**Kettle chain with hook: product brief**

**Who and why**
- Campers and historical re-enactors cook over open fires. They need a chain with a hook that hangs a kettle by its bail, and they set the heat by raising or lowering it.

**Use**
- Full 10 litre kettle: 15 kg, taken as 150 N.
- It hangs from a tripod's hook, or from a bare wooden pole 40 to 80 mm thick, with no tools or loose parts.
- Tripod hooks and kettle bails are round rod, 5 to 10 mm thick.

**Targets**
- Reach from support to bail: 600 to 800 mm.
- Height set in steps of 35 mm or less, over at least 400 mm.
- The hanging bail must be lifted at least 30 mm before it can come off.
- No lasting bend at 1.5 times the load with the metal at 300 °C. A high fire may bring the lower end to 400 °C.
- Overload must show before anything breaks.
- Mass: 450 g at most.
- Folds into a pouch 150 mm long.

**Environment and look**
- Flame, smoke, rain and wet storage.
- No surface that melts, burns or gives off fumes near food.
- No point that can catch a hand.
- Must look at home in a historical camp.

**Making**
- 3,000 a year, by a small forge.
- No forging dies for this product.
- Most of the product by weight must be made in-house.

**Outside the scope**
- It is not lifting gear.

# The design

**What the fire and the kettle ask**

The load is 150 N, straight down. Heat sets the strength. I take plain mild steel, S235, with a yield of 235 MPa cold and about 153 MPa at 300 °C. With the factor of 1.5, no piece may exceed 153 / 1.5 = 102 MPa at the working load.

Overload must show, so one piece has to give first, slowly and in plain sight. That should be the hook, whose mouth opens while the kettle still hangs. Ring and links must therefore be less stressed than the hook.

**Setting the height with the chain itself**

A plain chain with a separate shortening hook could use any link size, but it adds a loose part. Instead, the tripod's hook enters any link, so the link's opening does the adjusting.

That opening has to hold a 10 mm support and the wires of both neighbours. With 5 mm wire this takes 10 + 5 + 5 = 20 mm of length, or 23 mm in the last link, which holds the hook's 8 mm bar. The upper limit comes from the step. The support may seat on the link's crown or on the neighbour's wire, which shifts the height by 5 mm, so the pitch can be at most 30 mm. I choose 28 mm inside length, for steps of 28 mm and 33 mm at worst. The inside width is 11 mm, to admit the 10 mm support.

Twenty links give 20 × 28 = 560 mm of chain. Hanging it by the first to the twentieth link covers 19 × 28 = 532 mm.

**Wire thickness and closed links**

Under load the link's crowns bend. At 150 N the crown moment is about 470 N·mm. On 5 mm wire that gives 470 / 12.3 = 38 MPa, or 50 MPa with 1.3 for the inside of the curve.

- 4 mm wire comes to almost 90 MPa, level with the hook, and the hook would no longer be sure to give first.
- 6 mm wire makes each link 19.4 g and the whole chain about 495 g, over the mass limit.

Links that are bent shut and left unwelded would save most of the welding. But one side then carries everything at a lever of 8 mm: 150 × 8 / 12.3 × 1.3, plus 8 MPa of direct pull, is about 135 MPa. That fails, so the links are butt welded. The weld sits in the middle of a straight side, where bending and pull together come to about 14 MPa.

**A top end for tripod and pole**

A second hook at the top would fit a tripod but could drop off when the chain goes slack. A ring cannot open, and it also makes a noose: the chain goes round the pole and the lower hook is threaded through the ring, tip first. The largest thing to pass is the hook's eye with its neck, 28 × 8 mm. The ring's bore is 41 mm, or 40.5 mm at its weld.

The ring is 5.5 mm rod. Its moment at the load is 150 × 23.25 / π = 1,110 N·mm, which gives 68 MPa, or 75 MPa with the curve. In 5 mm rod it would reach about 98 MPa and bend before the hook. Left unwelded it would yield cold, so it is welded too.

**A hook that keeps the bail**

The hook is one 8 mm bar: a closed eye, a 45 mm shank, a bowl 41 mm inside, and a tail that tapers into a small scroll.

The bowl is the most heavily loaded place in the product. The load runs from the eye's centre through the bowl's centre, 24.5 mm from the bar's axis: 150 × 24.5 / 50.3 = 73 MPa, or 86 MPa with the curve and the direct pull. A 7 mm bar would reach about 124 MPa, over the 102 MPa limit, so I take 8 mm.

A plain half-round bowl would release the bail after a lift of about 8 mm. I carry the curve on by 45 degrees, then run nearly straight to the scroll. As the hook hangs loaded, the scroll's top is about 48 mm above the bail's seat. The throat between scroll and shank is 23 mm, over twice the thickest bail.

Eye and bowl curve opposite ways. With the eye on the bowl's side, only about 9 mm would remain between eye and scroll, and a 10 mm bail could not get in.

The eye is 10 mm inside, so the last link's 5 mm wire swings freely. The eye is not welded. It carries 150 × 9 / 50.3 = 27 MPa, or 44 MPa with the curve and the direct pull. The gap where its end meets the shank is under 1 mm, far too small for the link to escape.

**Bending, welding and anvil work**

At 60,000 links a year, each link has to be a repeated bend. Wire is cut to about 87 mm: 84.3 mm of centre line plus an allowance for the weld. It is bent to an open oval, hooked in, folded shut, butt welded and trimmed. A low band stays, 0.4 mm proud. The ring follows the same route from rod, with a band 0.5 mm proud.

The hook needs no dies. The rim at one end of a 203 mm bar is ground to a 1.5 mm radius. From that end, a bender forms the open eye, the shank and the start of the bowl. The smith draws the last 27 mm out to a 57 mm taper with eight flats, down to 2 mm at the point, and rolls the scroll. The tail is then pulled hot round a 41 mm post. The taper starts beyond the bail's seat, so the thin part carries no load when the kettle hangs.

All pieces are blackened, then oiled with sunflower oil. Zinc and paint are ruled out by the flames. The only bought goods are wire, rod, bar and finishing supplies.

**Building from one end**

1. Close and weld the first link.
2. Hook in each further link, close it, weld it and trim it, up to twenty.
3. Pass the hook's hot, open eye through the last link and hammer it shut.
4. Thread the open ring through the first link, close it, weld it and trim it.
5. Hang 300 N on the chain, twice the working load, and inspect welds, eye and throat.
6. Tumble the whole chain to remove burrs and scale, then blacken and oil it. Coating comes last because welding would burn it off.

**Check against the brief**

- **Reach, 600 to 800 mm:** met on a tripod's hook. Ring bore 41 + links 560 + hook 87 = 688 mm. Missed on a pole: the noose takes up at least π × 40 = 126 mm, or 251 mm on an 80 mm pole, which leaves under 565 mm and under 440 mm. An 80 mm pole needs 600 − 437 = 163 mm more chain, and at least π × 5 = 16 mm for the wire's own thickness. That is at least seven links or 91 g, and 458 g is already over the mass limit.
- **Steps of 35 mm or less over 400 mm:** met on a tripod's hook, 28 mm (33 mm at worst) over 532 mm. The extra step from the ring to the first link is coarser, at least 41 mm. Missed on a pole, where the only step is a further turn of chain, at least 126 mm. A shortening hook fixed to the chain could give finer steps, but adds still more weight. So I ask the buyer: may the chain weigh over 450 g, or may the pole go without these two targets?
- **Support and bail of 5 to 10 mm:** met at nominal sizes, but tight, and not yet shown for links as made. A link's weld leaves 10.6 mm, so a 10 mm tripod hook has 0.6 mm to spare, and a rough or rusty one may not enter. The scatter from bending and trimming is still to be worked out. If it uses up the 0.6 mm, the links must be wider inside, and their stress and weight reckoned again.
- **Pole of 40 to 80 mm:** the noose fits by its sizes. Links bent across the pole under load are to be tested.
- **Bail lift of 30 mm:** met, about 48 mm with the hook hanging loaded.
- **Strength at 300 °C:** met. The hook has 153 / 86 = 1.8, and ring and links have more.
- **400 °C:** to be tested. The steel is weaker there and I claim no margin.
- **Overload shows first:** by calculation, met. The hook begins to open near 410 N cold, the ring near 470 N and the links near 700 N.
- **Mass of 450 g:** met. 20 × 13 + 27 + 80 = 367 g, against a nominal 360 g.
- **Pouch of 150 mm:** met. The longest rigid piece is the hook, at 103 mm.
- **No catching point:** met. At the tip, the scroll curls round until its end meets the bar. The eye's end has an exposed rim beside the shank. Cut square, it would be left to the tumbling, which may not smooth it enough. So it is ground to a 1.5 mm radius before the eye is bent, a little more work per hook.
- **No burning or fumes:** missed while the chain is oiled. The black steel neither melts nor burns, but the oil smokes, so it has to burn off before food hangs there. Without oil the steel rusts in wet storage, so the owner must oil it again. A dry finish would wear through where the links rub, so I keep the oil for now, but the miss stays open. I ask the buyer: may the chain smoke after each oiling while no food is there, or must I find a dry finish that lasts? The oil is sunflower oil, a cooking oil that the owner can easily buy. Each chain is packed with a note: "Before any food is there, hang the whole chain over the fire until it stops smoking. Let it cool before you touch it. Oil it again with cooking oil before storage." How the oil does in fire and rain is to be tested.
- **Look:** met by black steel and a hammered taper.
- **No forging dies, mostly made in-house:** met, at a price in labour. The forge needs a butt welder and small dies to trim the flash for 63,000 welds a year, and some 4 minutes of anvil work per hook, an estimate, is 200 hours a year. Bought chain of the same size would take the same ring and hook and remove most of the welding, but it would be 71% of the weight. Neither route is costed.

**What comes next**

Five things hold up the release, and the model that follows has no remedy for the pole yet:

1. Settle the pole with the buyer, then the number of links.
2. Settle the smoke with the buyer, and try the sunflower oil in fire and rain.
3. Test the chain under load with its lower end at 400 °C.
4. Test the links under load, bent across a pole.
5. Work out the links' inside width for a 10 mm support.

design.py (build123d, millimetres) builds the pieces and their assembly, and ends with product, the parts list, where each made piece names the folder of its shop programs.

FILE: design.py
from math import copysign

from build123d import *


RATING = 150  # N, a full 10 litre kettle
# At the rating the link bears 50 MPa, the ring 75 and the hook's bowl 86: 0.56 of the steel's yield at 300 C.
STEEL = "mild steel S235"

WIRE = 5
PITCH = 28  # a link's inside length
LINK_INSIDE = 11
LINK_BEAD = 0.4  # height of the weld's upset
LINK_R = (LINK_INSIDE + WIRE) / 2
LINK_SIDE = PITCH - LINK_INSIDE

RING_ROD = 5.5
RING_BORE = 41
RING_BEAD = 0.5
RING_R = (RING_BORE + RING_ROD) / 2

BAR = 8
SHANK = 45
BOWL_R = 24.5
# The eye's bends from the shank outward: centre-line radius and angle, + to the left.
EYE = [(15, -50), (9, -205), (26, -20)]  # its end is closed to the shank; no weld underneath
EYE_RIM = 1.5  # radius on the rim of that end, which a hand can touch
# After the bowl's half turn the bar is hammered to a taper and scrolled: radius, angle, size across flats at the end.
TIP = [(BOWL_R, -45, 6), (160, -5, 4.2), (7, 60, 4), (3.6, 260, 2)]
FLATS = 8
TIP_ROOT = BAR + 0.5  # the flats start outside the bar, and so fade into it
LOAD_LINE = -36  # angle of the line from eye to bowl

# How each piece lies: x, y, heading, dip, lean. The links run from ring to hook, welds upward.
RING_POSE = (0, -0.5, 52, -1, 7)
LINK_POSES = [
    (-23, 23.5, 136, 0, 54), (-43.5, 42, 135, 3, 142), (-62.5, 62.5, 133, -2, 38), (-82, 82.5, 136, 1, 133),
    (-100.5, 103, 133, -2, 40), (-119.5, 123.5, 132, -1, 131), (-136.5, 145.5, 125, 4, 40), (-148.5, 167, 104, 2, 141),
    (-143, 191.5, 56, 0, 49), (-124, 211.5, 36, 0, 147), (-100.5, 223, 26, -1, 68), (-77.5, 229.5, -17, -3, 149),
    (-52.5, 218, -32, -1, 64), (-30.5, 201.5, -46, 1, 139), (-13, 180, -51, 0, 50), (5, 159, -49, -3, 139),
    (22, 137, -53, 0, 53), (39.5, 115.5, -52, 3, 144), (57.5, 94.5, -45, -4, 38), (77.5, 75.5, -42, 2, 108),
]
HOOK_POSE = (89.5, 51, -30, 3, 2)

RING_PIVOT, HOOK_PIVOT = (-10.5, 0), ((PITCH + WIRE) / 2, 0)
SLIPPED = {10: -6, 11: 2.5}  # slack links, on which the next one rocks this far from the crown

# Each piece is hooked in while it is open, and then closed.
OPEN_LINK_BEND = 110  # at each crown; the link slides in along its leg
OPEN_EYE = Vector(-2, 12)  # the open eye's centre, about which the hook is swung in
OPEN_EYE_BEND = 165
RING_TURN, HOOK_TURN = 80, 65  # from the gap round to where the link bears
CLEAR = 35


def make_link():
    """An oval of wire, butt welded in the middle of its +Y side."""
    with BuildPart() as link:
        with BuildSketch(mode=Mode.PRIVATE) as oval:
            SlotCenterToCenter(LINK_SIDE, 2 * LINK_R)
        with BuildSketch(Plane.YZ), Locations((LINK_R, 0)):
            Circle(WIRE / 2)
        sweep(path=oval.wire())
        with Locations((0, LINK_R)):
            Sphere(WIRE / 2 + LINK_BEAD, rotation=(0, 90, 0))
    return link.part


def make_ring():
    """A hoop of rod, butt welded at +X."""
    with BuildPart() as ring:
        Torus(RING_R, RING_ROD / 2)
        with Locations((RING_R, 0)):
            Sphere(RING_ROD / 2 + RING_BEAD, rotation=(90, 0, 0))
    return ring.part


def across(run, end):
    """The plane of the bar's section at one end of a run."""
    return Plane(run @ end, x_dir=(0, 0, 1), z_dir=run % end)


def make_hook():
    """One bar: the shank along X, the eye at its start, the bowl, taper and scroll at its end."""
    with BuildPart() as hook:
        with BuildLine(mode=Mode.PRIVATE):
            run = bowl = JernArc((SHANK, 0), (1, 0), BOWL_R, -180)
        # Taper and scroll
        thick = TIP_ROOT
        for radius, angle, thin in TIP:
            with BuildLine():
                run = JernArc(run @ 1, run % 1, radius, angle)
            for end, size in enumerate((thick, thin)):
                with BuildSketch(across(run, end)):
                    RegularPolygon(size / 2, FLATS, major_radius=False, rotation=180 / FLATS)
            sweep(multisection=True)
            if thick > BAR:  # the bar stays round between the flats' ends
                with Locations(bowl.arc_center):
                    Torus(BOWL_R, BAR / 2, mode=Mode.INTERSECT)
            thick = thin
        # Bowl, shank and eye
        with BuildLine():
            add(bowl)
            run = Line((SHANK, 0), (0, 0))
            for radius, angle in EYE:
                run = JernArc(run @ 1, run % 1, radius, angle)
        with BuildSketch(across(run, 1)):
            Circle(BAR / 2)
        sweep()
        fillet(hook.faces().sort_by_distance(run @ 1)[0].edges(), EYE_RIM)
    return hook.part


def laid(piece, x, y, heading, dip, lean):
    """The plane of a piece that rests on the table."""
    turn = Rot(Z=heading) * Rot(Y=dip) * Rot(X=lean)
    return Plane(Pos(x, y, -(turn * piece).bounding_box().min.Z) * turn)


def kink(n):
    """The angle by which the chain turns right after link n."""
    return LINK_POSES[n - 1][2] - LINK_POSES[n][2]


def pivot(n, at):
    """Where the next link rocks on link n: at the inside of the kink."""
    arm = Vector(PITCH / 2 + SLIPPED.get(n, 0), -copysign(WIRE / 2, kink(n)))
    return at.origin + arm.rotate(Axis.Z, LINK_POSES[n - 1][2])


def away(at, angle):
    """A move in a piece's own plane that takes it clear."""
    return at.x_dir.rotate(Axis((0, 0, 0), at.z_dir), angle) * CLEAR


if __name__ == "__main__":
    ring, link, hook = make_ring(), make_link(), make_hook()
    ring_at, hook_at = laid(ring, *RING_POSE), laid(hook, *HOOK_POSE)
    link_at = {n: laid(link, *pose) for n, pose in enumerate(LINK_POSES, 1)}
    assembly = Compound(children=[
        Location(ring_at) * ring,  # Ring-1
        *[Location(at) * link for at in link_at.values()],  # Link
        Location(hook_at) * hook,  # Hook-1
    ])

    last = len(link_at)
    slack = {"type": "ball", "axis": [0, 0, 1], "slack": True}
    taut = {f"link {n + 1}.turn": kink(n) for n in range(1, last)}
    plumb = away(hook_at, LOAD_LINE).normalized()  # the way in which the bail pulls on the hook
    seat = hook_at.from_local_coords((SHANK, -BOWL_R)) + plumb * (BOWL_R - BAR / 2)  # where the bail lies
    product = {
        "name": "Kettle chain with ring and hook",
        "yearly": 3000,
        "pieces": {name: {"folder": name.lower(), "material": STEEL, "finish": "blackened steel", "set": True}
                   for name in ("Ring", "Link", "Hook")},
        "bodies": {"ring": ["Ring-1"], **{f"link {n}": [f"Link-{n}"] for n in link_at}, "hook": ["Hook-1"]},
        "joints": [
            {**slack, "name": "link 1", "on": "ring", "moves": "link 1", "at": link_at[1].from_local_coords(RING_PIVOT),
             "axis": Vector(0, 0, 1).cross(link_at[1].x_dir), "lifted": True},
            *[{**slack, "name": f"link {n + 1}", "on": f"link {n}", "moves": f"link {n + 1}", "at": pivot(n, link_at[n])}
              for n in range(1, last)],
            {**slack, "name": "hook", "on": f"link {last}", "moves": "hook", "at": link_at[last].from_local_coords(HOOK_PIVOT)},
        ],
        "order": [
            {"put": ["Link-1"]},
            *[{"put": [f"Link-{n}"], "path": [away(link_at[n], -OPEN_LINK_BEND)]} for n in range(2, last + 1)],
            {"put": ["Hook-1"], "path": [away(hook_at, HOOK_TURN - OPEN_EYE_BEND)],
             "turn": {"at": hook_at.from_local_coords(OPEN_EYE), "axis": hook_at.z_dir, "angle": HOOK_TURN}},
            {"put": ["Ring-1"], "path": [link_at[1].x_dir * -CLEAR],
             "turn": {"at": ring_at.origin, "axis": ring_at.z_dir, "angle": RING_TURN}},
        ],
        "show": [
            {"move": taut | {"hook.turn": 25}, "seconds": 2},
            {"move": {"link 1.turn": 100}, "seconds": 1},
            {"move": {"link 1.turn": 82, "hook.turn": 45}, "seconds": 1},
            {"move": {"link 1.turn": 90, "hook.turn": 25}, "seconds": 1},
            {"move": dict.fromkeys([*taut, "link 1.turn", "hook.turn"], 0), "seconds": 1.5},
        ],
        "carries": [{"on": ["Hook-1"], "newtons": RATING}],
        "stands": False,  # in use it hangs by its ring
        "mounted": ["Ring-1"],
        "spec": {"grams": 360, "loads": [{"on": "Hook-1", "newtons": RATING, "way": plumb, "at": seat}]},
    }
